Visit note: drinks operator, automated coffee kiosk

The customer runs drinks points in roofed shopping streets and can't staff them all day. They want an unmanned kiosk: a six-axis robot arm making drinks in a white, capsule-shaped body, with a lit arch behind it and a small glazed room for display and locked stock. People must see the arm at work, but no hand may get near it while it moves. Finger gaps follow ISO 13854.

What they need:
- About 100 kiosks a year. This is a premium product.
- Coffee, milk, iced and syrup drinks in their 350 ml paper cup: 90 mm rim, 60 mm foot, 120 mm high, with a lid. At least 100 drinks between refills, and a plain coffee in about a minute.
- Arm rated for 2 kg at the tool point, with a tool face to ISO 9409-1-50-4-M6 so that their other tools fit.
- Standing space 3.6 m long, 3.1 m deep and 2.75 m high. The way in is a gate 2.0 m wide. Everything is rolled in, with no crane or forklift, onto uneven paving.
- No more than 1,400 kg with water and stock.
- 230 V single phase, 4.4 kW at most. There is no water connection and no drain.
- Everything a customer touches lies between 0.5 and 1.25 m above the floor, for wheelchair users.
- People lean on things: allow 500 N on the counter's edge, the canopy's rim or the fixed glass.
- Sun comes through the street's roof. Surfaces reach 50 °C, about 30 K above our workshop.

Our side: we build robots and kiosks. We have no laminating shop for glass fibre, and 100 a year won't pay for steel moulds for large panels.

# The design

**A deep kiosk and a narrow gate**

Capsule, arch and room together come to about 2.78 m from front to back. The space allows that, but the gate doesn't. A shallower single body would have to lose either the room or the appliances. So I build two rolling units. The capsule is 1.74 m wide over its stop button and coupling bars, and the room with its arch is 1.49 m. Two 8 mm steel ties under the capsule meet lugs on the room and are bolted from above with M8 screws. Eleven levelling castors are meant to take up the paving. Their range, and how their 52 mm wheels cross its joints, are to be tested.

The capsule's feet are only 470 mm apart across its width. At an estimated 650 kg, its weight resists tipping with 650 × 9.81 × 0.235 = 1,500 N m. A 500 N lean on the counter's edge asks 500 × (0.82 − 0.235) = 290 N m, and the same push at the canopy's rim, 1.65 m up, asks 825 N m. It stands alone, and the ties add to that.

**The band around the arm**

The counter is at 850 mm and the canopy's rim at 1,650 mm. Glazing that band flush with the capsule would need bent glass round both ends, 2.6 m of arc each, and doors for refilling. The model still leaves it open. Three safety scanners under the ceiling draw curtains across the front and toward both ends, and the room's wall closes the back. The price is a stop whenever somebody leans in. The canopy can't come down at night either, because the cup magazines stand 720 mm high in the 800 mm band.

Four corner posts would cut into view and access. Two 120 × 60 × 3 steel cores on the centre line carry the canopy instead. With 500 N at the rim, all on one core and the weak way, the stress is 500 × 820 / 22,100 = 19 MPa.

The arm could hand cups straight to the customer, but then hand and gripper share a space. A small lift lowers the cup 220 mm into a stainless well, and the customer takes it through a window 617 to 786 mm above the floor. The 70 mm platform in a 120 mm hatch leaves 25 mm all round, the ISO 13854 finger gap. A 14 mm light curtain watches the well. At 100 mm/s the lift takes 2.2 s.

**Six joints in three sizes**

The arm stands among the appliances, so the spout, ice, cups, lids and hatch all lie 470 to 670 mm from its axis. The order terminal and its stop button are more than 1 m away, out of reach. Links of 270 and 240 mm, plus the wrist, cover the stations.

Stretched out with 2 kg, I estimate 62 N m at the shoulder, 28 at the elbow and 7.7 at the wrist, still to be tested. One joint size throughout would save parts, but each wrist joint's motor and reducer would gain 1.6 kg. Three of those at 0.51 m or more add 3 × 1.6 × 9.81 × 0.51 = 24 N m, and the shoulder then needs 86 N m from a 67 N m reducer. So I use three sizes, rated 67, 40 and 7.8 N m, and joints of one size share their pieces.

Each joint has a frameless motor on a hollow 100:1 strain wave reducer. The motors give 1.4, 0.75 and 0.5 N m, or 140, 75 and 50 N m at the output before losses, so the reducers' ratings set the limit. The brakes hold 2, 1 and 0.4 N m on the motor side, where the loads are 0.62, 0.28 and 0.08 N m.

The housings are sand-cast A356, bored where parts seat. A barrel with a side branch would waste most of a billet. Casting asks for 1.2° of draft on the branch and 3 mm blends. Hubs, bearing plates and link tubes are turned aluminium, and the rotor shafts are turned steel. The base bolts to a 20 mm steel pedestal welded across two beams. Its M8 screws sit 81 mm apart, so 62 N m pulls about 380 N on each of two.

The gripper's 0.4 N m motor drives two racks through a 9 mm pitch radius: 0.4 / 0.009 / 2 = 22 N a jaw. Opposed vee fingers centre the cup and open to about 100 mm, past its rim.

**White curves without laminate**

The capsule's skin is 5 mm ASA, which stands sunlight. Only the ends curve two ways, so only they and their small crowns are vacuum formed. The sides are flat sheet, laser cut and bent hot. They are bonded to routed plywood ribs. Two front panels lift off instead, each with two cam locks and 3 mm gaps. The longer one grows 970 × 0.00009 × 30 = 2.6 mm.

The arch posts are rotationally moulded PVC, hollow for wiring, on cheap tools. A straight aluminium box, hung on the room's wall, fills the space between them. The counter is 20 mm acrylic in three pieces. The chassis is mostly laser-cut plate and sawn tube, welded. The room is 45 mm steel tube with 8 mm toughened glass, held by screwed beads so that a pane can be changed from outside.

**Water, power and leads**

With no mains water, three 20 L cans feed the pump and a fourth takes the waste. They ride out 560 mm on a stainless tray behind the service panel. Bought appliances make the drinks: coffee machine, ice maker, syrup doser, milk fridge, and droppers for 120 cups and 120 lids. Hoses hang over the middle of the tray's travel, so they reach at both ends of it.

A 32 A inlet feeds a switch unit worked from the front. The arm's joints at rated torque and full speed give about 530 W, or some 16 A at 48 V with losses, behind a 20 A breaker. Two power cores and a CAN pair run from board to board through the hollow joints, and a slip ring feeds the gripper.

**Putting it together**

Weld and coat the chassis, then fit castors, control box, fridge, ribs, water and lift. Lay the counter, hang well and switch unit, and bolt on the arm from base to gripper, its joints built on the bench. Appliances, canopy and skins follow, and the removable panels go on last. The room is framed, lined, furnished and glazed separately. In service, joint caps unscrew, magazines lift out, and both front panels unlock.

**Check against the visit note**

- Space: met with everything shut, at 3.23 × 2.78 × 2.47 m of 3.6 × 3.1 × 2.75 m. Missed during service, when the room's door swings 0.65 m beyond the capsule's end. It must become two leaves of 0.41 m: 3.23 + 0.65 − 0.41 = 3.47 m, with the capsule's other end at the edge of the space. How the second leaf hangs on the bent frame, and where its stay and the lock then go, has to be worked out; the model still has one leaf. Gate: met, at 1.74 m of 2.0 m.
- Mass: 1,100 kg estimated, perhaps 15% more once everything is in. To be weighed.
- Supply: estimated at 4.4 kW or 19 A, with no margin. To be tested, since the two DC supplies would draw more at full output. The computer must hold the ice maker back while the coffee machine heats.
- 100 drinks: met for cups, lids and fresh water (60 L against 35 L in the cups). The 12 L of milk, the beans, the syrup and the 20 L waste can are to be tested.
- A coffee in a minute: to be tested. Brewing takes most of it.
- 2 kg: the shoulder has 5 N m to spare and the elbow 12, but the wrist has almost none (7.7 of 7.8 N m). To be tested. These are standing loads, and what acceleration adds has to be worked out. The tool face is to the standard but for its pin hole, drawn at 5.98 mm, which must become 6 H7.
- Touch heights: met, 617 to 1,095 mm, within 500 to 1,250.
- Leaning: the columns take it, at 19 of their steel's 235 MPa. The canopy's skin and ceiling at the rim, between the beams, are to be tested. The fixed glass sees about 24 MPa if its whole width works, more at a free edge, and bows by some 20 mm, so it is to be tested. The counter is to be tested. A cross beam under the coffee machine leaves its middle piece an overhang of 28 mm there, where 408 mm might sag. To clear the pickup well, the beam stops 305 mm short of the counter's front edge, which still overhangs; how to prop it there has to be worked out.
- Guarding: the finger gap is met, the distance to the arm missed. The hatch lies less than 200 mm behind the front curtain, so the arm slows to 250 mm/s near it. A hand at 2 m/s is there in 0.1 s, before the arm has surely stopped, and the end curtains, some 0.25 m from hatch and lids, give it little longer. From the pickup window it can also come up through the hatch, open while the lift is down and 62 mm behind the well's light curtain. A powered shutter must close the hatch then. Flat clear screens must close the band along all three curtains, with refill doors that stay locked until the arm has stopped and its power is off. How the screens and the shutter sit on the counter, and how the doors open and lock, has to be worked out. The model can't be released without them, the door's two leaves and a can tray that holds a split can's water. Stopping distance is to be tested, and so is the heat that the screens keep round coffee machine and ice maker.
- Heat: the removable panels are free to grow. The bonded side skins want to grow 4.2 mm with almost no seam, so adhesive and skin must take it, and the counter's 2 mm joints close almost fully. To be tested, as is the cooling of fridge and control box inside the closed bowl.
- Locked stock: met at the door's lock, missed at the screws. The door's magnetic catch and the drawers' detents would open to anyone, so a keyed cam lock in the glass door turns 12 mm behind a steel keeper on the frame. But the screws of glazing beads and hinges sit outside and yield to a common hex key, so they must get security heads.
- Cost: not costed.

One more compromise and one more hazard. The room has about 1.7 m of headroom, so tall staff stoop. The can tray holds about 4 L round the cans, up to the screws in its sides. That catches drips and trips the leak probe, but a full can split at its foot would overflow it. Water would then reach mains gear and paving, so the sides must rise, with sealed screws, above the level where a split can stops emptying. Its 20 L spread over 0.050 m² round the cans and 0.051 m² inside it, and stand 20 / 0.101 = 198 mm deep. With the tray out, a can lifts 243 mm before it meets the counter, so such sides leave about 40 mm for the hand on a 21 kg can. How the cans get over them has to be worked out; the model still has sides of 120 mm.

design.py (build123d, millimetres) builds the pieces and their assembly, and ends with product, the parts list, where each made piece names the folder of its shop programs. Its other words: bodies: what moves as one, the first standing still; joins: how the copies of a body hold; joints: a tree, each at 0 in the pose drawn; stops: copies that meet at the end of a range; loops: pins that close a linkage; couples: gears, screws, belts and cables; cables: drawn only; order: each copy with the way it comes from, and how far; show: about six seconds of the product at work; yearly: how many are made in a year; spec: the ratings, loads, sizes and flows of such a product; drives: what moves each axis; tools: tool points with their payload. Part 1 of 5:

FILE: design.py
"""Capsule coffee kiosk: a six-axis arm between bought appliances, a lit arch and a glazed room."""
from contextlib import contextmanager
from functools import cache
from math import asin, ceil, cos, degrees, hypot, pi, radians, sin, sqrt, tan
from types import SimpleNamespace

from build123d import *


# Capsule. Its long axis is y; places on it are (across, along) from its centre.
CAPSULE_X = 1020  # in front of the arch's back
CAPSULE_R = 820
STRAIGHT = 785  # half of the cylindrical part
SHELL = 5
FLOOR_Z = 100
COUNTER_Z = 850
CEILING_Z = 1650
DOME_H = 750  # bowl and canopy ends come off one tool; a crown closes the canopy
BOND, SEAM = 0.05, 0.18
INNER_R = CAPSULE_R - SHELL - BOND
SIDE_ANGLE = 66  # of the bowl's sides
WINDOW = (160, 4.5, 16.5)  # pickup window: width, from and to in degrees under the rim
LIGHT_W, LIGHT_H = 35, 10
LEAD_WAY = 8  # hole behind a strip
INNER_LIGHT = (3.7, 38, 2.5)  # degrees: level run, cone round the end, bend between them
OUTER_LIGHT = (9.5, 50, 11)
COUNTER_T, CEILING_T, DECK_SEAM, COUNTER_THREAD = 20, 12, 590, 14.5
DECK_GAP = 2  # for the acrylic to grow in the sun; its silicone bead is left out
COLUMN_Y, COLUMN_W, COLUMN_D, COLUMN_R, COLUMN_WALL = 1230, 180, 90, 22, 4
COLUMN_LIGHTS = (1030, 1540)

# Chassis and canopy frame
TUBE, TUBE_WALL, TUBE_R = 40, 3, 4
PLATE_T, BASE_R = 8, 310
CASTOR_H, CASTOR_PLATE, CASTOR_PITCH, CASTOR_T = FLOOR_Z - PLATE_T, 90, 70, 6
CAPSULE_CASTORS = [(-235, -760), (235, -760), (0, -1025), (-235, 760), (235, 760), (0, 1025)]
RAIL_U, RAIL_L = 260, 2700
BEAM_L, BEAM_BOLT = 1580, 500
END_BEAM_L, CORE_W, CORE_D, CORE_BOLT, COLUMN_WAY = 1200, 120, 60, 35, 22
BEAM_Z = COUNTER_Z - COUNTER_T - TUBE / 2
CANOPY_BEAM_Z = CEILING_Z + CEILING_T + TUBE / 2
POST_L = BEAM_Z - 1.5 * TUBE - FLOOR_Z
CORE_L = CANOPY_BEAM_Z - BEAM_Z - TUBE - PLATE_T
RIB_T, RIB_DEPTH, RIB_HEAD, RIB_BOLTS = 18, 60, 690, (715, 765)
RIB_OFFSET = (TUBE + RIB_T) / 2
SEAM_BEAM = STRAIGHT + RIB_OFFSET
ARM_AT, PEDESTAL, PEDESTAL_WAY = (RAIL_U, -100), 160, 24
POSTS = (-880, ARM_AT[1], 880)
MID_BEAM = 400
COFFEE_BEAM_L, COFFEE_BEAM_AT = 1300, (-140, -540)  # under the coffee machine; it ends short of the pickup well
PEDESTAL_BEAMS = [ARM_AT[1] + s * (PEDESTAL - TUBE) / 2 for s in (-1, 1)]
PANEL_BEAMS = (PEDESTAL_BEAMS[0], MID_BEAM)
TIE_Y, TIE_U, TIE_W, TIE_HEAD, TIE_BOLTS = 620, -240, 60, 100, (150, 220)
INLET_AT, INLET_SCREWS, EARTH_AT = (0, -880), 44, (-100, -800)
FRIDGE_AT, PUMP_AT, PUMP_HOLES = (0, 578), (100, -190), (90, 88)

# The bowl's front is two panels, which stand on tongues of the base plate, lock to the ribs and are free to grow
FRONT_RIBS = (-STRAIGHT, PANEL_BEAMS[0] - RIB_OFFSET, STRAIGHT)
PANEL_GAP, PANEL_ANGLE, TONGUE = 3, degrees(asin((COUNTER_Z - FLOOR_Z) / CAPSULE_R)), (350, 80)
TONGUES = (TONGUE[1] / 2 - STRAIGHT, FRONT_RIBS[1], MID_BEAM - RIB_OFFSET, STRAIGHT - TONGUE[1] / 2)
PANELS = {  # from and to, its two ribs, and its locks in degrees under the rim
    "Front panel": ((PANEL_GAP - STRAIGHT, FRONT_RIBS[1] - PANEL_GAP / 2), FRONT_RIBS[:2], 9),
    "Service panel": ((FRONT_RIBS[1] + PANEL_GAP / 2, STRAIGHT - PANEL_GAP), FRONT_RIBS[1:], 16),
}
LOCK_D, LOCK_FLATS, LOCK_L, LOCK_CAM, LOCK_OFFSET, LOCK_SLOT = 19, 16, 30, 40, 33, (84, 8)

CAN_TRAY, CAN_TRAY_AT, CAN_TRAY_Z, CAN_TRAY_T = (680, 380, 120), (22, 143), 125, 2
CAN, CAN_NECK, CAN_CAP, CANS_U, CAN_PITCH = (290, 180, 420), -100, 30, 68, (295, 184)
TRAY_RUNNER = SimpleNamespace(length=CAN_TRAY[0], height=53, thick=19, travel=560, m=5, z=90)
RUNNER_WEB, RUNNER_GAP, RUNNER_OFFSET, RUNNER_LUG = 2.5, 6, 8, 10
TRAY_BRACKET, TRAY_BRACKET_T = (560, 145), 5

# Arch
ARCH_T, ARCH_WALL, ARCH_EDGE = 100, 6, 20
ARCH_R, ARCH_Z, ARCH_ANGLE = 900, 1540, 66  # the curve of its back
ARCH_Y, HEADER_Y, HEADER_LOW, HEADER_HIGH = 1570, 1000, 1750, 1890
ARCH_OUTLINE = [(HEADER_Y, HEADER_LOW, 0), (1360, HEADER_LOW, 60), (1360, 45, 40), (ARCH_Y, 45, 110), (ARCH_Y, 1880, 900), (1612, 2270, 220),
                (1520, 2400, 0), (1350, 2400, 0), (1310, HEADER_HIGH, 260), (HEADER_Y, HEADER_HIGH, 0)]  # y, z, radius
ARCH_LIGHT = (58, 96, 10)  # from and to behind the back, height
ARCH_SCREWS, ARCH_WAY = (600, 900, 1200, 1500), (1420, 150)  # close together and in wide holes, so that a post can grow
HEADER, HEADER_GAP, POST_NUT_EXTRA = 150, 3, 2.5  # the header hangs on the wall, clear of both posts
LARGE_OVAL = (105, 95, 55, 1485)  # half length, half width, degrees up the curve, y
SMALL_OVAL = (50, 45, 39.5, 1460)
OVAL_H, SPEAKER_D, SPEAKER_H = 10, 40, 5

# Room
ROOM_W, ROOM_Y, ROOM_TOP = 900, 1420, 1910
FRAME, FRAME_BEND, RAIL_WALL = 45, 90, 2
FRAME_Y, INSIDE_Y = ROOM_Y - FRAME / 2, ROOM_Y - FRAME
SILL_Z, HEAD_Z = FLOOR_Z + FRAME, ROOM_TOP - FRAME
FRONT_X, BACK_X = -ROOM_W + FRAME / 2, -160
MIDDLE_X = (FRONT_X + BACK_X) / 2
BEARER_L, BEARER_CASTOR = BACK_X - MIDDLE_X - FRAME, (-640, 0)
WALL_RAILS = (240, 1770)
FRAME_SCREWS = (350, 610, 865, 905, 1405, 1445, 1705)
ROOM_CASTORS = [(FRONT_X + 8, -1310), (FRONT_X + 8, 1310), (BACK_X, -1335), (BACK_X, 1335)]
JACK_PAD_X, JACK_PAD = -460, (62, 40)
ROOM_FLOOR_T, ROOF_T, ROOF_LIP, BOARD = 12, 2, 5, 18
WALL_PANEL, WALL_TOP = 904, 1792
GLASS, GLASS_X, GLASS_Y, PANE_X, END_PANE_Y = 8, -890, 1410, -882, 1402
CHANNEL, CHANNEL_SLOT, CHANNEL_WALL, END_CHANNEL_X, END_CHANNEL_L = 12, 8.2, 2, -490, 750
CHANNEL_W = CHANNEL_SLOT + 2 * CHANNEL_WALL
PANE_W, PANE_GAP, CHANNEL_GAP = 930, 3, 1
# Each pane goes in from outside, against a welded stop, and is held by a screwed bead at sill and head
GLAZING_H, GLAZING_STOP, BEAD_W, BEAD_PITCH, BEAD_PILOT = 15, 3, 10, 290, 3.6
BEAD_OFFSET = (CHANNEL_W + BEAD_W) / 2
CORNER_POST, CORNER_WALL, DOOR_GAP = 20, 2, 5
DOOR_PIVOT, DOOR_HINGES, HINGE_SCREWS, DOOR_SWING = (-877, -1427), (300, 1490, 1800), 64, 100
STAY_PIN, STAY_ARM, STAY_Z, STAY_BOLTS, STAY_BOLT_Z = (-677, -1388), 330, HEAD_Z - 12, 40, HEAD_Z - 42  # a sliding arm ends the door's swing
CATCH_Z, CATCH_SCREWS, CATCH_SLOT_Y, STRIKE_T = 960, 46, 8.4, 1.2
HANDLE_AT, HANDLE, HANDLE_PITCH = (-145, 955), (46, 106, 24), 96
DOOR_LOCK_AT, LOCK_GASKET, LOCK_KEEPER = (-88, 1120), 1, (15, 6, 40)  # the cam turns behind a keeper on the frame
CABINET_D, CABINET_TOP, FRONT_GAP, FINGER_GAP = 384, 760, 3, 25
CABINET_Z = SILL_Z + ROOM_FLOOR_T
CABINET_H = CABINET_TOP - BOARD - CABINET_Z
BAY = (2 * INSIDE_Y - BOARD) / 4
DRAWER_RUNNER = SimpleNamespace(length=300, height=35, thick=12.7, travel=250, m=4, z=60)
DRAWER_W, DRAWER_H, DRAWER_WALL, DRAWER_LIFT, FRONT_SCREWS = BAY - BOARD - 2 * DRAWER_RUNNER.thick, 120, 1.5, 40, (480, 80)
CABINET_DOWELS = (-301, -101)
SHELF_D, SHELF_T, SHELF_TOP, SHELF_SCREW_PITCH = 150, 18, 1730, 180
SHELF_BOUNDS = {"cabinet": ((0, CABINET_TOP - SHELF_T / 2), (1, CABINET_TOP - SHELF_T / 2)),
                "near": ((SHELF_T / 2 - INSIDE_Y, 0), (SHELF_T / 2 - INSIDE_Y, 1)), "far": ((INSIDE_Y - SHELF_T / 2, 0), (INSIDE_Y - SHELF_T / 2, 1))}
SHELVES = {  # two points (y, z) of the centre line, and the board that each end butts on; with "+" it laps over that board's end
    "Top shelf": ((0, SHELF_TOP), (-1360, SHELF_TOP), "Shelf upright", "near"),
    "Far top shelf": ((0, SHELF_TOP), (1360, SHELF_TOP), "Shelf upright", "far"),
    "Shelf upright": ((0, CABINET_TOP), (0, SHELF_TOP), "cabinet", "+Top shelf"),
    "Shelf A": ((0, 1365), (-315, 1365), "Shelf upright", "+Divider A"),
    "Divider A": ((-315, 1365), (-935, 760), "Shelf A", "cabinet"),
    "Shelf B": ((-680, 1010), (-1360, 1010), "Divider A", "near"),
    "Divider B": ((-955, 1010), (-830, 860), "Shelf B", "Divider A"),
    "Shelf C": ((-995, 1445), (-1360, 1445), "+Divider C", "near"),
    "Divider C": ((-700, 1725), (-995, 1445), "Top shelf", "Shelf C"),
    "Divider D": ((-1035, 1725), (-870, 1565), "Top shelf", "Divider C"),
    "Shelf D": ((-365, 1565), (-870, 1565), "+Divider E", "Divider C"),
    "Divider E": ((-220, 1725), (-365, 1565), "Top shelf", "Shelf D"),
    "Divider F": ((-440, 1725), (-315, 1620), "Top shelf", "Divider E"),
    "Shelf E": ((795, 1080), (1360, 1080), "+Divider G", "far"),
    "Divider G": ((150, 1725), (795, 1080), "Far top shelf", "Shelf E"),
    "Shelf F": ((0, 1365), (510, 1365), "Shelf upright", "Divider G"),
    "Divider H": ((825, 1080), (650, 760), "Shelf E", "cabinet"),
    "Divider J": ((790, 1725), (470, 1405), "Far top shelf", "Divider G"),
    "Divider K": ((470, 1725), (630, 1565), "Far top shelf", "Divider J"),
    "Shelf G": ((500, 1430), (1360, 1430), "Divider J", "far"),
}

SHOULDER_H, UPPER_ARM, FOREARM, TO_FLANGE, TO_CUP = 185, 270, 240, 90, 120
POSE = (0, -20, 112, 18, 0, -20)  # degrees from the arm stretched upright
# Three sizes of joint. Names ending in z count from the reducer's seat; peak is the reducer's limit or what 10 A give, whichever is less
LARGE = SimpleNamespace(  # base and shoulder
    name="Large", barrel=126, length=94, port=90, port_x=76, port_floor=48, spigot=80, hub_bore=67, hub_z=24, radial=8, post_r=54.5,
    size=25, flange=115, flange_t=9, flange_pcd=102, flange_n=12, flange_m=4, body=90, depth=27.5, input_z=-33.5, bore=29, shaft=35,
    output=76, output_z=21, output_pcd=57, output_n=12, output_m=4, input=42, input_pcd=35.5, rated=67, peak=100,
    stator=85, stack=13, air=63, rotor=52, torque=1.4, tail=50, bearing=65, brake=80, brake_pcd=73, holding=2,
    tube=27, journal=25, tube_bore=22, bush=28, way=(10, 20), way_r=52.5, cap_post=40, bus="XT60", plug=(8.2, 15.8, 28), pins=(7.2, 4.5), plug_amps=30, core=2.7)
MEDIUM = SimpleNamespace(  # elbow
    name="Medium", barrel=106, length=84, port=80, port_x=66, port_floor=40, spigot=70, hub_bore=57, hub_z=22, radial=8, post_r=44.5,
    size=20, flange=95, flange_t=8, flange_pcd=84, flange_n=12, flange_m=3, body=74, depth=25.5, input_z=-31.5, bore=21, shaft=26,
    output=62, output_z=19, output_pcd=46, output_n=8, output_m=4, input=34, input_pcd=27.5, rated=40, peak=70,
    stator=70, stack=10, air=51, rotor=42, torque=0.75, tail=40, bearing=52, brake=68, brake_pcd=61, holding=1,
    tube=19, journal=18, tube_bore=15, bush=20, way=(8, 14), way_r=44.5, cap_post=30, bus="XT30", plug=(5.2, 10.2, 17), pins=(5, 1.8), plug_amps=15, core=2.1)
SMALL = SimpleNamespace(  # the three wrist joints
    name="Small", barrel=84, length=66, port=62, port_x=55, port_floor=32.5, spigot=52, hub_bore=41, hub_z=22, radial=6, post_r=34.5,
    size=14, flange=74, flange_t=7, flange_pcd=64, flange_n=8, flange_m=3, body=54, depth=26, input_z=-32.5, bore=14, shaft=18,
    output=45, output_z=19, output_pcd=34, output_n=8, output_m=3, input=27, input_pcd=20.5, rated=7.8, peak=28,
    stator=60, stack=10, air=43, rotor=33, torque=0.5, tail=30, bearing=42, brake=56, brake_pcd=51, holding=0.4,
    tube=13, journal=12, tube_bore=10, bush=14, way=(6.5, 12), way_r=34.5, cap_post=15, bus="Pico-Lock", plug=(8, 9, 2), pins=None, plug_amps=6.5, core=1.5)
RATIO = 100
HUB_FLOOR, SPIGOT_L = 6, 12
# Along a joint's axis from the housing's rear face
STACK_Z, BEARING_W, END_PLATE, BRAKE_T, RING_Z, RING_T = 15, 7, 5, 10, -20, 4
LOWER_POST, PCB, CAP_WALL, CAP_FLOOR = 20, 1.6, 2, 2.4
BOARD_Z = -END_PLATE - LOWER_POST
TUBE_END, BUSH_L, BUSH_Z, SLIP_RING_L, SLIP_RING_OUT = BOARD_Z - 6, 6, -1, 14, 4
BRAKE_HUB_L, BRAKE_HUB_WALL, BRAKE_FLAT, BRAKE_SCREW_Z, TAIL_STEP = -RING_Z - RING_T, 4, 1.3, 12, 1
MOTOR_WINDOW, WAY_CORNER, WAY_SLEEVE, BOARD_NOTCH, CAN_PLUG, CAN_PAIR = (14, 13), 3.2, 8, 10, (4.5, 6, 8), 1.6
PLAY, TIGHT, PORT_DRAFT, WAY_DEPTH, BORE_DEPTH, DOWEL_SEAT = 0.04, 0.02, 1.2, 16, 53, 5.98
BASE_D, BASE_T, BASE_PCD, BASE_BORE = 135, 12, 115, 76
BASE_H = SHOULDER_H - LARGE.hub_z - LARGE.length / 2
LINK_WALL, COLLAR, WAIST, WAIST_RUN = 5, 16, 5, 18
ELBOW_L, ELBOW_TEE, ELBOW_CORE, ELBOW_END, ELBOW_WAY = 92, 48, 64, 8, (36, 30)
TOOL_D, TOOL_PCD, TOOL_PILOT = 63, 50, 31.5  # ISO 9409-1-50-4-M6
TOOL_L = TO_FLANGE - SMALL.hub_z - SMALL.length / 2

# Gripper: z out of the flange, jaws along x
GRIP_L, GRIP_W, GRIP_H, GRIP_R, GRIP_WALL, GRIP_FLOOR, GRIP_DECK = 110, 76, 46, 8, 3, 5, 4
GRIP_SCREWS, GRIP_WAY = (98, 64), 20
GUIDE_Y, GUIDE_X, CARRIAGE_X, GUIDE_L, GUIDE_H = 22, 14.5, 10, 60, 10
RACK_Z, RACK_T, RACK_TAIL = GRIP_H + GRIP_DECK + GUIDE_H, 6, -26
JAW_STROKE = (-10, 19)  # from the grip on the cup; open, the pads are 101 apart and pass its 90 mm rim
MODULE, TEETH, RACK_GAPS, BACKLASH = 1, 18, 13, 0.1
RACK_MIDDLE = -1.5 * pi * MODULE
GEAR_MOTOR_PCD, HOOD_H, GRIP_OPEN = 22, 22, 120
FINGER_W, FINGER_SCREWS, VEE, GRIP_RADIUS, PAD = 16, (43, 53), 25, 40, (22, 16, 3)
CUP = (30, 45, 120, 80)  # radius of foot and rim, height, height of the grip
PAD_SQUEEZE, PAD_SLOPE = 0.3, (CUP[1] - CUP[0]) / CUP[2]

# Serving lift
LIFT_AT, LIFT_TRAVEL, PLATFORM_D, PLATFORM_T = (600, -669), 220, 70, 30
HATCH_D = PLATFORM_D + 2 * 25  # the gap that spares a finger, ISO 13854
LIFT_T, LIFT_FOOT, LIFT_SCREW, LIFT_RAIL_Z, LIFT_RAIL_L, LIFT_GUIDE_H, CARRIAGE_Z, NUT_Z = 5, 467, 47, 635, 300, 16, 762, 725
LIFT_BOLT, LIFT_W, CARRIER_W, CARRIER_TOP, PLATFORM_SCREWS = 12, 60, 44, 795, 26
LIFT_EAR = (44, 37)  # width, length
# The pickup well shuts the customer's hand off from the lift's screw, the wiring and the stock
WELL_Y, WELL_T, WELL_BACK, WELL_DEPTH, WELL_SLIT, WELL_R = -650, 2, 535, 325, 300, CAPSULE_R - SHELL - 3
WELL_EARS, WELL_EAR, WELL_SCREW, WELL_LIP = (555, 790), (30, 26), 17, 14
GRID_U, GRID_Z, GRID_L, GRID_SLOT, GRID_SCREWS = 722, 678, 300, 276, (22, 220)

# Stations on the counter
COFFEE_AT, SYRUP_AT, TRAY_AT, TRAY_HOLE = (-235, -490), (10, -1085), (290, -965), (262, 222)
ICE_AT, CUPS_AT, LIDS_AT = (-440, 220), (10, 500), (380, 500)
SCREEN_AT, STOP_AT = (590, 1050), (735, 900)  # beyond the arm's reach
DECK_WAYS = [(-420, -490), (-560, 220), (10, 540), (380, 540), (560, 1050), STOP_AT]
SPOUT_X, SPOUT_Z, TAP_REACH, TAP_D = 225, 160, 147, 12
TAP_AT = (COFFEE_AT[0] + SPOUT_X, COFFEE_AT[1] + 185)
DROPPER_H, MAGAZINE_D, MAGAZINE_SEAT, MAGAZINES = 260, 104, 15, ((10, -62), (10, 62))
STATIONS = {  # place, turn and screws; the arm's taught points need them fixed
    "Coffee machine": (COFFEE_AT, 0, ((-240, 0), (50, 0))),
    "Syrup doser": (SYRUP_AT, 0, ((-80, 0), (80, 0))),
    "Ice maker": (ICE_AT, 0, ((-200, 0), (100, 0))),
    "Cup dropper": (CUPS_AT, -90, ((-65, -70), (-65, 70))),
    "Lid dropper": (LIDS_AT, -90, ((-65, -70), (-65, 70))),
    "Order terminal": (SCREEN_AT, 0, ((0, -120), (0, 120))),
    "Stop station": (STOP_AT, 0, ((-26, -26), (26, 26))),
}
FOOT_THREAD = 12
CAMERA_AT, CAMERA_BASE, CAMERA_SCREWS = (100, -100), 20, 81
# Three scanners hang curtains of light across the open band, at its front and toward both ends; the room's wall closes the back
SCANNERS = {"front": ((730, -100), 0), "near": ((100, -940), -90), "far": ((100, 720), 90)}  # place and turn
SCANNER_SCREWS, SCANNER_LEAD = 50, -28

# Control box, from the middle of its floor
BOX_FOOT = 20  # off the floor, out of any water
BOX_AT, BOX, BOX_WALL, BOX_BOSS, BOX_BOLTS, BOX_STUDS = (0, -510), (460, 420, 150), 1.5, 13.5, (300, 300), (410, 370)
BOX_ENTRY, ENTRY_Z, ENTRY_T, ENTRY_SCREWS, ENTRY_WAYS, ENTRY_PITCH = (370, 20), 115, 12, 388, 36, 10
FAN_AT, OUTLET_AT, FAN_HOLES, FILTER_T = (-140, 85), (140, 85), (71.5, 71.5), 3
GEAR_PLATE_T, GEAR_EARTH = 2, (170, -120)
ARM_SUPPLY, SUPPLY, SUPPLY_48_AT, SUPPLY_24_AT, SUPPLY_HOLES = (261, 127, 63), (225, 124, 41), (-80, 113), (-80, -18), (150, 50)
COMPUTER_AT, VESA = (125, 105), (75, 75)
DIN_AT, DIN_L, DIN_SCREWS = (-30, -135), 330, 310
OUTPUT_BOARD_AT, OUTPUT_BOARD, OUTPUT_HOLES, OUTPUT_POST = (140, -40), (100, 70), (90, 60), SMALL.cap_post
OUTPUT_PLUGS = {"supply": (-42, 0), "CAN": (41, -14)} | {load: (13 * k - 32.5, 28) for k, load in enumerate(("pump", "canopy", "bowl", "near", "far", "fan"))}

# Mains switch unit, worked from outside through the front panel
SWITCH_Y, SWITCH_W, SWITCH_BACK, SWITCH_H, SWITCH_EAR, SWITCH_SCREWS = -380, 260, 660, 180, 3, (60, 290)
SWITCH_WINDOW = (240, 3, 13.5)  # width, from and to in degrees under the rim

PITCH = {3: 0.5, 4: 0.7, 5: 0.8, 6: 1, 8: 1.25}
CLEAR = {3: 3.4, 4: 4.5, 5: 5.5, 6: 6.6, 8: 9}
HEAD_WAY = {6: 12, 8: 15}
LOOSE = {6: 8, 8: 10}  # holes that take up the error of a welded frame, and the growth of a panel
RIVET_NUT = {4: (6, 8, 8.5, 4.5), 6: (9, 11, 11.5, 6.5)}  # hole, head, length as set, thread
UP = (Align.CENTER, Align.CENTER, Align.MIN)
DOWN = (Align.CENTER, Align.CENTER, Align.MAX)
FLIP = Rot(180, 0, 0)


# ---------------------------------------------------------------- features and patterns

def grid(w, h, at=(0, 0), z=0):
    return [Pos(at[0] + a * w / 2, at[1] + b * h / 2, z) for a in (-1, 1) for b in (-1, 1)]


def ring(pcd, count, z=0, start=0):
    return [Rot(0, 0, start + 360 * k / count) * Pos(pcd / 2, 0, z) for k in range(count)]


def facing(point, normal):
    return Plane(point, z_dir=normal).location


def radial(d, count, z):
    """Places round a spigot, each with its z outward."""
    return [place * Rot(0, 90, 0) for place in ring(d, count, z, 180 / count)]


def drill(places, d, depth):
    with Locations(*places):
        Cylinder(d / 2, depth, align=DOWN, mode=Mode.SUBTRACT)


def tap(places, m, depth):
    """Blind threads, with the tap drill two pitches deeper."""
    drill(places, m, depth)
    drill(places, round(m - PITCH[m], 1), depth + 2 * PITCH[m])


def countersink(places, d):
    with Locations(*[place * Pos(0, 0, 1) for place in places]):
        Cone(1, d / 2 + 1, d / 2, align=DOWN, mode=Mode.SUBTRACT)


def rivet_nut_holes(places, m, wall=TUBE_WALL):
    drill(places, RIVET_NUT[m][0], wall)
    countersink(places, RIVET_NUT[m][1])


def disc(d, z0, z1, mode=Mode.ADD, at=(0, 0)):
    with Locations((*at, min(z0, z1))):
        Cylinder(d / 2, abs(z1 - z0), align=UP, mode=mode)


def block(x, y, z, r=0, mode=Mode.ADD):
    """A box between limits, its upright edges rounded."""
    with BuildSketch(Plane.XY.offset(z[0])) as plan:
        with Locations((sum(x) / 2, sum(y) / 2)):
            Rectangle(x[1] - x[0], y[1] - y[0])
        if r:
            fillet(plan.vertices(), r)
    extrude(plan.sketch, z[1] - z[0], mode=mode)


def about(size):
    return -size / 2, size / 2


def outline(corners, plane=Plane.XY):
    """A polygon; a third number rounds that corner."""
    turn = sum(a[0] * b[1] - a[1] * b[0] for a, b in zip(corners, [*corners[1:], corners[0]]))
    with BuildSketch(plane) as sketch:
        Polygon(*[c[:2] for c in corners][::1 if turn > 0 else -1], align=None)
        for c in corners:
            if len(c) > 2 and c[2]:
                fillet(sketch.vertices().sort_by_distance((*c[:2], 0))[0], c[2])
    return sketch.sketch


def chamfered(corners):
    """A turned profile (r, z); a third number chamfers that corner."""
    points = []
    for before, c, after in zip([corners[-1], *corners], corners, [*corners[1:], corners[0]]):
        here = Vector(*c[:2])
        points += [here + (Vector(*n[:2]) - here).normalized() * c[2] for n in (before, after)] if len(c) > 2 else [here]
    return [(p.X, p.Y) for p in points]


def half_section(corners):
    return outline(chamfered(corners), Plane.XZ)


def tube_section(w, h, wall=TUBE_WALL, r=TUBE_R, plane=Plane.XY):
    with BuildSketch(plane) as sketch:
        RectangleRounded(w, h, r)
        RectangleRounded(w - 2 * wall, h - 2 * wall, r - wall, mode=Mode.SUBTRACT)
    return sketch.sketch


def bend_radius(t):
    return t if t < 3 else 1.25 * t


def bent_section(path, t):
    """Sheet of thickness t on the left of a path (y, z)."""
    points, r = [Vector(*p) for p in path], bend_radius(t)
    ways = [(b - a).normalized() for a, b in zip(points, points[1:])]
    right, left = [], []
    for p, a, b in zip(points, [ways[0], *ways], [*ways, ways[-1]]):
        turn = a.cross(b).Z
        q = p + Vector(-a.Y - b.Y, a.X + b.X) * (t / (1 + a.dot(b)))
        radii = (0, 0) if abs(turn) < 1e-6 else (r + t, r) if turn > 0 else (r, r + t)
        right.append((p.X, p.Y, radii[0]))
        left.append((q.X, q.Y, radii[1]))
    return outline(right + left[::-1], Plane.YZ)


def eared(flat, t, middles, top, ear):
    """A flat piece on z = 0, with ears bent up beyond its edge; their outer face is at y = top."""
    width, length = ear
    extrude(flat, t)
    for x in middles:
        extrude(Pos(x, 0, 0) * bent_section([(top - 4 * t, 0), (top, 0), (top, length)], t), width / 2, both=True)


def polar(r, angle):
    return r * cos(radians(angle)), r * sin(radians(angle))


# ---------------------------------------------------------------- capsule shells and lights

def dome(low, high):
    """A zone of the spherical end, which bulges toward +y."""
    with BuildPart() as shell:
        with BuildSketch(Plane.XZ):
            Circle(CAPSULE_R)
            Circle(CAPSULE_R - SHELL, mode=Mode.SUBTRACT)
            with Locations((0, low)):
                Rectangle(CAPSULE_R + 1, high - low, align=Align.MIN, mode=Mode.INTERSECT)
        revolve(axis=Axis.Z, revolution_arc=180)
    return shell.part


def light_feeds():
    """Where the leads of the two strips go through an end shell"""
    return [Rot(light[1] - 90, 0, 0) * Pos(0, 0, CAPSULE_R) for light in (INNER_LIGHT, OUTER_LIGHT)]


def make_end_shell():
    with BuildPart() as shell:
        add(dome(0, DOME_H))
        drill(light_feeds(), LEAD_WAY, SHELL + 1)
    return shell.part


def make_crown():
    return dome(DOME_H + SEAM, CAPSULE_R + 1)


def side_section(angle):
    with BuildSketch(Plane.XZ) as sketch:
        Circle(CAPSULE_R)
        Circle(CAPSULE_R - SHELL, mode=Mode.SUBTRACT)
        Polygon((0, 0), (2 * CAPSULE_R, 0), polar(2 * CAPSULE_R, angle), align=None, mode=Mode.INTERSECT)
    return sketch.sketch


def on_side(angle, y, r=CAPSULE_R):
    return Rot(0, 90 - angle, 0) * Pos(0, y, r)


def make_canopy_side():
    with BuildPart() as shell:
        extrude(side_section(90), STRAIGHT, both=True)
    return shell.part


def make_bowl_side():
    with BuildPart() as shell:
        extrude(side_section(SIDE_ANGLE), STRAIGHT, both=True)
    return shell.part


def panel_windows(name):
    return [(WELL_Y, WINDOW), (SWITCH_Y, SWITCH_WINDOW)] * (name == "Front panel")


def panel_locks(name):
    """Each lock's x points at its rib."""
    _, ribs, angle = PANELS[name]
    return [on_side(angle, -y - s * LOCK_OFFSET) * Rot(0, 0, 90 * s) for y, s in zip(ribs, (1, -1))]


def lock_section(play=0):
    with BuildSketch() as section:
        Circle((LOCK_D + play) / 2)
        Rectangle(2 * LOCK_D, LOCK_FLATS + play, mode=Mode.INTERSECT)
    return section.sketch


def make_bowl_panel(name):
    """Drawn rim down"""
    start, end = PANELS[name][0]
    with BuildPart() as shell:
        extrude(Pos(0, -(start + end) / 2, 0) * side_section(PANEL_ANGLE), (end - start) / 2, both=True)
        for y, (width, top, bottom) in panel_windows(name):
            wedge = outline([(0, 0), polar(2 * CAPSULE_R, top), polar(2 * CAPSULE_R, bottom)], Plane.XZ.offset(y))
            extrude(wedge, width / 2, both=True, mode=Mode.SUBTRACT)
        for lock in panel_locks(name):
            extrude(lock * lock_section(0.3), 2 * SHELL, both=True, mode=Mode.SUBTRACT)
    return shell.part


def light_section(plane):
    """The domed section of the LED strip; the plane's x points out of the capsule from its axis."""
    foot = sqrt(CAPSULE_R ** 2 - LIGHT_W ** 2 / 4)
    with BuildSketch(plane) as sketch:
        with BuildLine():
            for crest in (CAPSULE_R, CAPSULE_R + LIGHT_H):
                ThreePointArc((foot, -LIGHT_W / 2), (crest, 0), (foot, LIGHT_W / 2))
        make_face()
    return sketch.sketch


def make_end_light(level, cone, bend):
    """Five arcs on the sphere: level, bend, round the end, bend, level."""
    y, z = cos(radians(cone + bend)), sin(radians(level + bend))
    centre, pole, nose = Vector(sqrt(1 - y * y - z * z), y, z), Vector(0, 0, 1), Vector(0, 1, 0)
    toward = lambda a, b, angle: a.rotate(Axis((0, 0, 0), a.cross(b)), angle)
    other = lambda v: Vector(-v.X, v.Y, v.Z)
    stops = [toward(pole, Vector(1, 0, 0), 90 - level), toward(pole, centre, 90 - level), toward(nose, centre, cone)]
    stops += [other(v) for v in stops[::-1]]
    skin, ends = [], []
    for axis, a, b in zip((pole, centre, nose, other(centre), pole), stops, stops[1:]):
        u, v = a - axis * a.dot(axis), b - axis * b.dot(axis)
        pivot, angle = Axis((0, 0, 0), u.cross(v)), u.get_angle(v)
        section = light_section(Plane((0, 0, 0), a, pivot.direction.cross(a))).face()
        skin += [Face.revolve(edge, angle, pivot) for edge in section.edges()]
        ends += [section, section.rotate(pivot, angle)]
    with BuildPart() as strip:
        add(Solid(Shell([ends[0], *skin, ends[-1]])).fix())
    return strip.part


def make_side_light():
    with BuildPart() as strip:
        extrude(light_section(Plane.XZ), STRAIGHT, both=True)
    return strip.part


def make_column_cover():
    with BuildPart() as cover:
        extrude(tube_section(COLUMN_W, COLUMN_D, COLUMN_WALL, COLUMN_R), CEILING_Z - COUNTER_Z)
        drill([port_place(COLUMN_W / 2, z - COUNTER_Z) for z in COLUMN_LIGHTS], LEAD_WAY, COLUMN_WALL)  # leads
    return cover.part


def make_column_light():
    with BuildPart() as band:
        extrude(tube_section(COLUMN_W + 4, COLUMN_D + 4, 2, COLUMN_R + 2), 6, both=True)
    return band.part


# ---------------------------------------------------------------- counter, ceiling and ribs

def deck_width(t):
    return 2 * sqrt(INNER_R ** 2 - t ** 2)


def end_deck(t):
    """The round end of counter or ceiling, with the hole for the column's core."""
    with BuildSketch() as plan:
        SlotCenterToCenter(2 * STRAIGHT, deck_width(t), rotation=90)
        split(bisect_by=Plane.XZ.offset(-DECK_SEAM), keep=Keep.BOTTOM)
        with Locations((0, COLUMN_Y)):
            RectangleRounded(CORE_W + 12, CORE_D + 12, 8, mode=Mode.SUBTRACT)
    extrude(plan.sketch, t)


def deck_bolts(beams):
    return [Pos(s * BEAM_BOLT, y, 0) * FLIP for s in (-1, 1) for y in beams]


def station(name):
    at, angle, _ = STATIONS[name]
    return Pos(*at) * Rot(0, 0, angle)


def feet(name):
    """The two threads in a station's underside."""
    return [Pos(*foot) * FLIP for foot in STATIONS[name][2]]


def station_screws(name):
    return [station(name) * foot for foot in feet(name)]


def well_screws(side):
    return [Pos(u, WELL_Y + side * (WINDOW[0] / 2 + WELL_SCREW)) * FLIP for u in WELL_EARS]


def switch_screws():
    return [p * FLIP for p in grid(*SWITCH_SCREWS, (SWITCH_BACK + 70, SWITCH_Y))]


def counter_end():
    with BuildPart() as top:
        end_deck(COUNTER_T)
        tap(deck_bolts((SEAM_BEAM, COLUMN_Y)), 6, COUNTER_THREAD)
    return top.part


def make_far_counter():
    with BuildPart() as top:
        add(counter_end())
        drill([Pos(*at, COUNTER_T) for at in DECK_WAYS if at[1] > DECK_SEAM], 36, COUNTER_T)
        drill(station_screws("Order terminal") + station_screws("Stop station"), CLEAR[5], COUNTER_T)
    return top.part


def make_near_counter():
    with BuildPart() as top:
        add(counter_end(), rotation=(0, 0, 180))
        with BuildSketch():
            with Locations(LIFT_AT):
                Circle(HATCH_D / 2)
            with Locations(TRAY_AT):
                RectangleRounded(*TRAY_HOLE, 12)
            with Locations(SYRUP_AT):
                Circle(18)
        extrude(amount=COUNTER_T, mode=Mode.SUBTRACT)
        tap(well_screws(-1), 6, COUNTER_THREAD)
        drill(station_screws("Syrup doser"), CLEAR[5], COUNTER_T)
    return top.part


def make_middle_counter():
    with BuildPart() as top:
        with BuildSketch():
            Rectangle(deck_width(COUNTER_T), 2 * (DECK_SEAM - DECK_GAP))
            with Locations(ARM_AT):
                RectangleRounded(PEDESTAL + 8, PEDESTAL + 8, 10, mode=Mode.SUBTRACT)
            with Locations(*[at for at in DECK_WAYS if at[1] < DECK_SEAM]):
                Circle(18, mode=Mode.SUBTRACT)
        extrude(amount=COUNTER_T)
        tap(deck_bolts(PANEL_BEAMS) + well_screws(1) + switch_screws(), 6, COUNTER_THREAD)
        drill([p for name in STATIONS for p in station_screws(name) if abs(p.position.Y) < DECK_SEAM], CLEAR[5], COUNTER_T)
        drill([Pos(*TAP_AT, COUNTER_T)], TAP_D + 1, COUNTER_T)
    return top.part


def scanner_place(side):
    at, angle = SCANNERS[side]
    return Pos(*at) * Rot(0, 0, angle)


def scanner_holes(at):
    drill([at * p for p in ring(SCANNER_SCREWS, 2, CEILING_T, 90)], CLEAR[5], CEILING_T)
    drill([at * Pos(SCANNER_LEAD, 0, CEILING_T)], 20, CEILING_T)


def make_ceiling_end(side):
    with BuildPart() as panel:
        end_deck(CEILING_T)
        drill(deck_bolts((SEAM_BEAM, COLUMN_Y)), LOOSE[6], CEILING_T)
        scanner_holes(Rot(0, 0, 180 * (side == "near")) * scanner_place(side))
    return panel.part


def make_ceiling_middle():
    with BuildPart() as panel:
        Box(deck_width(CEILING_T), 2 * DECK_SEAM, CEILING_T, align=UP)
        drill(deck_bolts((-MID_BEAM, MID_BEAM)), LOOSE[6], CEILING_T)
        drill([Pos(*CAMERA_AT, CEILING_T)], 16, CEILING_T)
        scanner_holes(scanner_place("front"))
        drill([Pos(*CAMERA_AT) * p for p in ring(CAMERA_SCREWS, 2, CEILING_T)], 3, CEILING_T)
    return panel.part


def rib_plan(low, bolt_height):
    """A half hoop from a height over the capsule's axis, with a head at each end for the beam."""
    with BuildSketch() as plan:
        Circle(INNER_R)
        with BuildSketch(mode=Mode.SUBTRACT) as inside:
            Circle(INNER_R - RIB_DEPTH)
            Rectangle(2 * INNER_R, 2 * (low + 60), mode=Mode.SUBTRACT)
            Rectangle(2 * RIB_HEAD, 2 * (low + 60))
            fillet(inside.vertices(), 15)
        split(bisect_by=Plane.XZ.offset(-low), keep=Keep.BOTTOM)
        with Locations(*[(s * u, bolt_height) for s in (-1, 1) for u in RIB_BOLTS]):
            Circle(CLEAR[6] / 2, mode=Mode.SUBTRACT)
    return plan.sketch


def make_canopy_rib():
    with BuildPart() as rib:
        extrude(rib_plan(CEILING_T, CANOPY_BEAM_Z - CEILING_Z), RIB_T / 2, both=True)
    return rib.part


def make_bowl_rib():
    with BuildPart() as rib:
        extrude(rib_plan(COUNTER_T, COUNTER_Z - BEAM_Z), RIB_T / 2, both=True)
        block((RAIL_U + 25, CAPSULE_R), (0, COUNTER_Z - FLOOR_Z), about(RIB_T), mode=Mode.INTERSECT)
    return rib.part


def make_panel_rib():
    """The locks' cams turn into its slots."""
    with BuildPart() as rib:
        add(make_bowl_rib())
        with BuildSketch():
            with Locations(*[Rot(0, 0, angle) * Pos(CAPSULE_R - LOCK_L - 0.15 - LOCK_SLOT[1] / 2, 0) for _, _, angle in PANELS.values()]):
                SlotOverall(*LOCK_SLOT, rotation=90)
        extrude(amount=RIB_T, both=True, mode=Mode.SUBTRACT)
    return rib.part


def make_hatch_ring():
    with BuildPart() as trim:
        disc(220, 0, 1.5)
        disc(HATCH_D, 0, 1.5, Mode.SUBTRACT)
    return trim.part


# ---------------------------------------------------------------- chassis and canopy frame

def castor_holes(at=(0, 0), z=0):
    return grid(CASTOR_PITCH, CASTOR_PITCH, at, z)


def make_base_plate():
    with BuildPart() as plate:
        with BuildSketch():
            SlotCenterToCenter(2 * STRAIGHT, 2 * BASE_R, rotation=90)
            with Locations(*[(TONGUE[0] / 2, y) for y in TONGUES]):
                RectangleRounded(*TONGUE, 10)
            with Locations(INLET_AT):
                Circle(12.75, mode=Mode.SUBTRACT)
            with Locations((0, 890)):
                with GridLocations(24, 1, 13, 1):  # air for the fridge
                    SlotOverall(120, 10, rotation=90, mode=Mode.SUBTRACT)
        extrude(amount=PLATE_T)
        for at in CAPSULE_CASTORS:
            drill(castor_holes(at, PLATE_T), 8, PLATE_T)
        for y in (-TIE_Y, TIE_Y):
            drill(castor_holes((TIE_U, y), PLATE_T), 6, PLATE_T)
        drill(grid(*BOX_BOLTS, BOX_AT, PLATE_T) + [Pos(*EARTH_AT, PLATE_T)], 6, PLATE_T)
        drill([Pos(*INLET_AT) * p for p in ring(INLET_SCREWS, 2, PLATE_T)] + grid(*PUMP_HOLES, PUMP_AT, PLATE_T), 5, PLATE_T)
    return plate.part


def make_post():
    with BuildPart() as tube:
        extrude(tube_section(TUBE, TUBE), POST_L)
        drill([facing((TUBE / 2, 0, 40), (1, 0, 0))], 5, TUBE_WALL)  # vent
    return tube.part


def make_long_rail():
    with BuildPart() as tube:
        extrude(tube_section(TUBE, TUBE, plane=Plane.XZ), RAIL_L / 2, both=True)
    return tube.part


def beam_side(across):
    return [facing((u, -TUBE / 2, 0), (0, -1, 0)) for u in across]


RIB_NUTS = beam_side([s * u for s in (-1, 1) for u in RIB_BOLTS])
LIFT_NUTS = beam_side([s * LIFT_BOLT - LIFT_AT[0] for s in (-1, 1)])
DECK_HOLES = [Pos(0, 0, -TUBE / 2) * p for p in deck_bolts((0,))]


def through_tube(places, m, size):
    """A screw goes in through the near wall of a tube, and its head bears on the far one."""
    drill(places, HEAD_WAY[m], TUBE_WALL)
    drill(places, LOOSE[m], size)


def deck_holes(canopy):
    """The ceiling is screwed to the beams, the counter through them."""
    if canopy:
        rivet_nut_holes(DECK_HOLES, 6)
    else:
        through_tube(DECK_HOLES, 6, TUBE)


def make_cross_beam(canopy=False):
    with BuildPart() as tube:
        extrude(tube_section(TUBE, TUBE, plane=Plane.YZ), BEAM_L / 2, both=True)
        deck_holes(canopy)
        rivet_nut_holes(RIB_NUTS, 6)
    return tube.part


def make_lift_beam():
    with BuildPart() as tube:
        add(make_cross_beam())
        rivet_nut_holes(LIFT_NUTS, 6)
    return tube.part


def make_counter_beam():
    with BuildPart() as tube:
        extrude(tube_section(TUBE, TUBE, plane=Plane.YZ), COFFEE_BEAM_L / 2, both=True)
    return tube.part


def make_end_beam(canopy=False):
    with BuildPart() as tube:
        extrude(tube_section(CORE_D, TUBE, plane=Plane.YZ), END_BEAM_L / 2, both=True)
        deck_holes(canopy)
        if canopy:
            through_tube([Pos(s * CORE_BOLT, 0, TUBE / 2) for s in (-1, 1)], 8, TUBE)
        drill([Pos(0, 0, TUBE / 2)], COLUMN_WAY, TUBE)
    return tube.part


def make_column_core():
    with BuildPart() as tube:
        extrude(tube_section(CORE_W, CORE_D), CORE_L)
    return tube.part


def make_column_cap():
    with BuildPart() as plate:
        block(about(CORE_W), about(CORE_D), (0, PLATE_T), TUBE_R)
        drill([Pos(s * CORE_BOLT, 0, PLATE_T) for s in (-1, 1)], 8, PLATE_T)
        disc(COLUMN_WAY, 0, PLATE_T, Mode.SUBTRACT)
    return plate.part


def make_pedestal():
    with BuildPart() as plate:
        block(about(PEDESTAL), about(PEDESTAL), (-COUNTER_T, 0), 8)
        drill(ring(BASE_PCD, 4, start=45), 8, COUNTER_T)
        drill(ring(BASE_PCD, 2), DOWEL_SEAT, COUNTER_T)
        drill([Pos()], PEDESTAL_WAY, COUNTER_T)
    return plate.part


def make_castor_pad():
    with BuildPart() as plate:
        block(about(CASTOR_PLATE + 6), about(CASTOR_PLATE + 6), (0, PLATE_T), 8)
        drill(castor_holes(z=PLATE_T), 8, PLATE_T)
    return plate.part


def make_tie():
    """Bolted under the capsule in the works; on site the room's lug rolls over its end and is bolted from above."""
    head, start = CAPSULE_X + TIE_U, TIE_BOLTS[0] - TIE_W / 2
    half = [(start, TIE_W / 2, 10), (head - TIE_HEAD, TIE_W / 2, 20), (head - TIE_HEAD / 2, TIE_HEAD / 2, 20), (head + TIE_HEAD / 2, TIE_HEAD / 2, 10)]
    with BuildPart() as bar:
        extrude(outline(half + [(x, -y, r) for x, y, r in half[::-1]]), PLATE_T)
        drill(castor_holes((head, 0), PLATE_T), CLEAR[6], PLATE_T)
        drill([Pos(x, 0, PLATE_T) for x in TIE_BOLTS], 8, PLATE_T)
    return bar.part


def make_tie_lug():
    with BuildPart() as lug:
        block((BACK_X - TIE_W / 2, TIE_BOLTS[1] + TIE_W / 2), about(TIE_W), (0, PLATE_T), 10)
        drill([Pos(x, 0, PLATE_T) for x in TIE_BOLTS], LOOSE[8], PLATE_T)
    return lug.part


def runner_screws(runner, z=0):
    """Through a runner's fixed member; off its middle line, so that those of two runners back to back miss each other."""
    return [Pos(s * round(0.36 * runner.length), -RUNNER_OFFSET, z) for s in (-1, 1)]


def runner_threads(runner, wall=0):
    return [Pos(s * round(0.3 * runner.length), 0, runner.thick + wall) for s in (-1, 1)]


def runner_places(runner, width):
    """On both sides of a drawer that comes out along x."""
    return [Plane((0, -s * (width / 2 + runner.thick), runner.z), (1, 0, 0), (0, s, 0)).location for s in (1, -1)]


CAN_TRAY_PATH = [(-CAN_TRAY[1] / 2, CAN_TRAY[2]), (-CAN_TRAY[1] / 2, 0), (CAN_TRAY[1] / 2, 0), (CAN_TRAY[1] / 2, CAN_TRAY[2])]


def drawer_screws(runner, width, wall):
    return [side * p for side in runner_places(runner, width) for p in runner_threads(runner, wall)]


def make_can_tray():
    with BuildPart() as tray:
        extrude(bent_section(CAN_TRAY_PATH, CAN_TRAY_T), CAN_TRAY[0] / 2, both=True)
        drill(drawer_screws(TRAY_RUNNER, CAN_TRAY[1], CAN_TRAY_T), CLEAR[5], CAN_TRAY_T)
    return tray.part


def make_tray_end():
    with BuildPart() as end:
        extrude(outline([(y, z, 0 if z else 2 * CAN_TRAY_T) for y, z in CAN_TRAY_PATH]), CAN_TRAY_T)
    return end.part


def make_tray_bracket():
    """Stands on edge on the base plate; it is tapped for a left or a right runner."""
    (length, height), middle = TRAY_BRACKET, CAN_TRAY_Z + TRAY_RUNNER.z - FLOOR_Z
    with BuildPart() as bracket:
        block(about(length), (0, height), about(TRAY_BRACKET_T))
        block(about(length - 100), (20, middle - 30), about(TRAY_BRACKET_T), 15, Mode.SUBTRACT)
        drill([Pos(CAN_TRAY_AT[0], middle + y) * p for y in (0, 2 * RUNNER_OFFSET) for p in runner_screws(TRAY_RUNNER, TRAY_BRACKET_T / 2)], 5, TRAY_BRACKET_T)
    return bracket.part


# ---------------------------------------------------------------- arch

def on_arch(depth, angle):
    """x and z of a point behind the arch's curved back."""
    return ARCH_R - (ARCH_R - depth) * cos(radians(angle)), ARCH_Z + (ARCH_R - depth) * sin(radians(angle))


def arch_side(near, far, inset=0):
    """The arch from the side, between two depths."""
    tip = ARCH_ANGLE - degrees(inset / (ARCH_R - ARCH_T / 2))
    with BuildSketch(Plane.XZ) as side:
        with BuildLine():
            Polyline(on_arch(near, 0), (near, 0), (far, 0), on_arch(far, 0))
            for depth in (near, far):
                ThreePointArc(on_arch(depth, 0), on_arch(depth, tip / 2), on_arch(depth, tip))
            Line(on_arch(near, tip), on_arch(far, tip))
        make_face()
    return side.sketch


@cache
def arch_body(inset=0):
    """A post as one solid; with an inset, the room inside it."""
    with BuildPart() as body:
        with BuildSketch(Plane.YZ.offset(-1)):
            add(outline(ARCH_OUTLINE))
            if inset:
                offset(amount=-inset, kind=Kind.INTERSECTION)
        extrude(amount=ARCH_R)
        extrude(arch_side(inset, ARCH_T - inset, inset), 2 * HEADER_Y, both=True, mode=Mode.INTERSECT)
        normals = lambda e: [f.normal_at(e @ 0.5) for f in body.faces() if any(e.is_same(g) for g in f.edges())]
        fillet([e for e in body.edges() if (n := normals(e))[0].get_angle(n[-1]) > 5], ARCH_EDGE - inset)
    return body.part


def behind_arch(depth, z):
    return ARCH_R - sqrt((ARCH_R - depth) ** 2 - (z - ARCH_Z) ** 2)


def arch_feeds(side):
    """Where the leads of the edge light and the ear light go into a post"""
    depth = ARCH_LIGHT[0] + 7
    return [facing((depth, side * ARCH_Y, ARCH_WAY[1] + 80), (0, side, 0)), Pos(behind_arch(depth, HEADER_HIGH), side * (HEADER_Y + 40), HEADER_HIGH)]


def post_holes(side):
    """Places, diameter and depth: rivet nuts, leads of the lights, wiring and vent, loudspeaker leads, oval screws"""
    ovals = [oval_place(oval, side) for oval in (LARGE_OVAL, SMALL_OVAL)]
    return [([facing((0, side * FRAME_Y, z), (-1, 0, 0)) for z in ARCH_SCREWS], RIVET_NUT[6][0], ARCH_WALL + 1),
            (arch_feeds(side), LEAD_WAY, ARCH_WALL + 1),
            ([facing((ARCH_T, side * ARCH_WAY[0], ARCH_WAY[1]), (1, 0, 0))], 12, ARCH_WALL + 1),
            ([oval * Pos(0, 0, 1) for oval in ovals], 12, ARCH_WALL + 2),
            ([oval * p for oval in ovals for p in oval_screws()], 2.3, ARCH_WALL + 6)]


@cache
def make_far_post():
    with BuildPart() as post:
        add(arch_body())
        add(arch_body(ARCH_WALL), mode=Mode.SUBTRACT)
        for places, d, depth in post_holes(1):
            drill(places, d, depth)
        countersink(post_holes(1)[0][0], RIVET_NUT[6][1])
    return post.part


def make_near_post():
    with BuildPart() as post:
        mirror(make_far_post(), Plane.XZ)
    return post.part


def header_bolts(x):
    """It shares the wall's upper bolts."""
    return [facing((x, y, WALL_RAILS[1]), (1, 0, 0)) for panel in (-1, 0, 1) for y in wall_bolts(panel) if abs(y) < HEADER_Y]


HEADER_AT = (BOARD + HEADER / 2, 0, HEADER_HIGH - HEADER / 2)


def make_arch_header():
    with BuildPart() as header:
        extrude(Pos(HEADER_AT) * tube_section(HEADER, HEADER, plane=Plane.XZ), HEADER_Y - HEADER_GAP, both=True)
        through_tube(header_bolts(BOARD + HEADER), 6, HEADER)
    return header.part


@cache
def arch_lights():
    """The strips along the far post's outer edge and inside its ear."""
    near, far, height = ARCH_LIGHT
    with BuildPart() as strips:
        with BuildSketch(Plane.YZ):
            add(outline(ARCH_OUTLINE))
            offset(amount=height, kind=Kind.INTERSECTION)
            add(outline(ARCH_OUTLINE), mode=Mode.SUBTRACT)
            Rectangle(1470, HEADER_HIGH - 50, align=Align.MIN, mode=Mode.SUBTRACT)
            Rectangle(HEADER_Y, 2 * HEADER_HIGH, align=Align.MIN, mode=Mode.SUBTRACT)
        extrude(amount=ARCH_R)
        extrude(arch_side(near, far, 2 * ARCH_EDGE), 2 * HEADER_Y, both=True, mode=Mode.INTERSECT)
    return strips.solids().sort_by(SortBy.VOLUME)


def make_arch_light(outer, side):
    with BuildPart() as strip:
        add(arch_lights()[outer] if side > 0 else arch_lights()[outer].mirror(Plane.XZ))
    return strip.part


def make_header_light():
    (near, far, height), front = ARCH_LIGHT, BOARD + HEADER - TUBE_R
    with BuildPart() as strip:
        block((front - far + near, front), about(2 * HEADER_Y - 2 * HEADER_GAP), (HEADER_HIGH, HEADER_HIGH + height))
    return strip.part


def oval_place(oval, side):
    x, z = on_arch(0, oval[2])
    return Pos(x, side * oval[3], z) * Rot(0, oval[2] - 90, 0)

def make_oval(oval):
    """A bezel that follows the ear: a raised rim round a field."""
    a, b = oval[:2]
    ear = lambda height, mode: add(Solid.make_cylinder(ARCH_R + height, 4 * b, Plane((0, -2 * b, -ARCH_R), (0, 0, -1), (0, 1, 0))), mode=mode)
    with BuildPart() as field:
        with BuildSketch():
            Ellipse(a - 10, b - 10)
        extrude(amount=2 * OVAL_H, both=True)
        ear(OVAL_H - 2, Mode.SUBTRACT)
    with BuildPart() as bezel:
        with BuildSketch():
            Ellipse(a, b)
        extrude(amount=2 * OVAL_H, both=True)
        ear(OVAL_H, Mode.INTERSECT)
        ear(0, Mode.SUBTRACT)
        add(field.part, mode=Mode.SUBTRACT)
        disc(SPEAKER_D + 0.6, -2, SPEAKER_H + 0.5, Mode.SUBTRACT)
        drill([Pos(0, 0, OVAL_H), *ring(16, 6, OVAL_H), *ring(32, 12, OVAL_H)], 4, OVAL_H)
        drill([p * Pos(0, 0, OVAL_H) for p in oval_screws()], 6, OVAL_H)
        drill(oval_screws(), 3.4, OVAL_H)
    return bezel.part


def oval_screws():
    return [Pos(0, s * 28, 4) for s in (-1, 1)]


# ---------------------------------------------------------------- room

CATCH = Plane((-FRAME, GLASS / 2 + STRIKE_T - GLASS_Y, CATCH_Z), (0, 0, 1), (-1, 0, 0)).location
DOOR_LOCK = Plane((DOOR_LOCK_AT[0], -GLASS_Y - GLASS / 2 - LOCK_GASKET, DOOR_LOCK_AT[1]), (0, 0, -1), (0, -1, 0)).location  # drawn open, its cam down


def catch_screws(z):
    return [Pos(s * CATCH_SCREWS / 2, CATCH_SLOT_Y, z) for s in (-1, 1)]


FRONT_PANES = [Pos(PANE_X, k * (PANE_W + PANE_GAP), 0) * Rot(0, 0, 180) for k in (-1, 0, 1)]
END_PANE = Pos(END_CHANNEL_X, END_PANE_Y, 0) * Rot(0, 0, 90)


def glazing_edges(pane):
    """A pane's sill and head: x points out of the room, z at the glass."""
    return [pane * Pos(0, 0, SILL_Z), pane * Pos(0, 0, HEAD_Z) * FLIP]


def bead_screws(z):
    return [Pos(BEAD_OFFSET, k * BEAD_PITCH, z) for k in (-1, 0, 1)]


def make_end_frame():
    """One tube bent into a C: sill, upright, head."""
    low, high, x = FLOOR_Z + FRAME / 2, ROOM_TOP - FRAME / 2, -FRAME / 2
    with BuildPart() as frame:
        with BuildLine(Plane.XZ) as path:
            FilletPolyline((-ROOM_W, low), (x, low), (x, high), (-ROOM_W, high), radius=FRAME_BEND)
        sweep(tube_section(FRAME, FRAME, plane=Plane((-ROOM_W, 0, low), (0, 1, 0), (1, 0, 0))), path.line)
        drill([facing((x, FRAME / 2, z), (0, 1, 0)) for z in FRAME_SCREWS], CLEAR[5], FRAME)
        through_tube([facing((-FRAME, 0, z), (-1, 0, 0)) for z in ARCH_SCREWS], 6, FRAME)
        drill([Pos(0, -FRAME_Y, 0) * edge * p for edge in glazing_edges(END_PANE) for p in bead_screws(0)], 4, TUBE_WALL)
        drill([Pos(0, FRAME_Y, 0) * CATCH * p for p in catch_screws(0)], 3, TUBE_WALL)
    return frame.part


def make_room_rail(wall=RAIL_WALL):
    with BuildPart() as tube:
        extrude(tube_section(FRAME, FRAME, wall, plane=Plane.XZ), INSIDE_Y, both=True)
    return tube.part


def make_glazing_rail():
    with BuildPart() as tube:
        add(make_room_rail())
        drill([Pos(-FRONT_X, 0, 0) * pane * p for pane in FRONT_PANES for p in bead_screws(FRAME / 2)], BEAD_PILOT, RAIL_WALL)
    return tube.part


def wall_bolts(panel):
    return [panel * WALL_PANEL + s * (WALL_PANEL / 2 - 100) for s in (-1, 1)]


WALL_NUTS = [facing((FRAME / 2, y, 0), (1, 0, 0)) for k in (-1, 0, 1) for y in wall_bolts(k)]
HINGE_NUTS = [facing((0, -CORNER_POST / 2, z + s * HINGE_SCREWS / 2), (0, -1, 0)) for z in DOOR_HINGES for s in (-1, 1)]


def make_wall_rail():
    with BuildPart() as tube:
        add(make_room_rail(TUBE_WALL))
        rivet_nut_holes(WALL_NUTS, 6)
    return tube.part


def make_floor_bearer():
    """Ties the sills at mid-span, so that the front one stays straight under its glass"""
    with BuildPart() as tube:
        extrude(tube_section(FRAME, FRAME, plane=Plane.YZ), BEARER_L / 2, both=True)
        drill([facing((0, FRAME / 2, 0), (0, 1, 0))], 5, TUBE_WALL)  # vent
    return tube.part


def make_corner_post():
    with BuildPart() as tube:
        extrude(tube_section(CORNER_POST, CORNER_POST, CORNER_WALL, 3, Plane.XY.offset(SILL_Z)), HEAD_Z - SILL_Z)
        rivet_nut_holes(HINGE_NUTS, 4, CORNER_WALL)
    return tube.part


def make_jack_pad():
    with BuildPart() as pad:
        block(about(JACK_PAD[0]), about(JACK_PAD[1]), (0, PLATE_T), 5)
    return pad.part


def make_lock_keeper():
    with BuildPart() as keeper:
        block((-LOCK_KEEPER[0], 0), about(LOCK_KEEPER[1]), about(LOCK_KEEPER[2]))
    return keeper.part


def make_floor_panel():
    with BuildPart() as panel:
        block((PANE_X + 19, -FRAME - 25), (0, INSIDE_Y), (0, ROOM_FLOOR_T))
    return panel.part


def make_roof_panel():
    r = FRAME_BEND + FRAME / 2
    with BuildPart() as panel:
        section = outline([(-ROOM_W, 0), (0, 0, r), (0, -r - ROOF_LIP), (ROOF_T, -r - ROOF_LIP), (ROOF_T, ROOF_T, r + ROOF_T), (-ROOM_W, ROOF_T)], Plane.XZ)
        extrude(section, ROOM_Y / 2, both=True)
    return panel.part


def shelf(name):
    """A board's place, its length on the centre line and the mitre of each end."""
    a, b = (Vector(*p) for p in SHELVES[name][:2])
    way, middle, ends = (b - a).normalized(), (a + b) / 2, []
    for host in SHELVES[name][2:]:
        c, d = (Vector(*p) for p in (SHELF_BOUNDS | SHELVES)[host.lstrip("+")][:2])
        normal = Vector(c.Y - d.Y, d.X - c.X).normalized()
        normal *= 1 if (middle - c).dot(normal) > 0 else -1
        face = c + normal * (SHELF_T / 2) * (-1 if host[0] == "+" else 1)
        ends.append(((face - a).dot(normal) / way.dot(normal), -Vector(-way.Y, way.X).dot(normal) / way.dot(normal)))
    start = a + way * ends[0][0]
    return Plane((0, start.X, start.Y), (0, way.X, way.Y), (1, 0, 0)).location, ends[1][0] - ends[0][0], ends[0][1], ends[1][1]
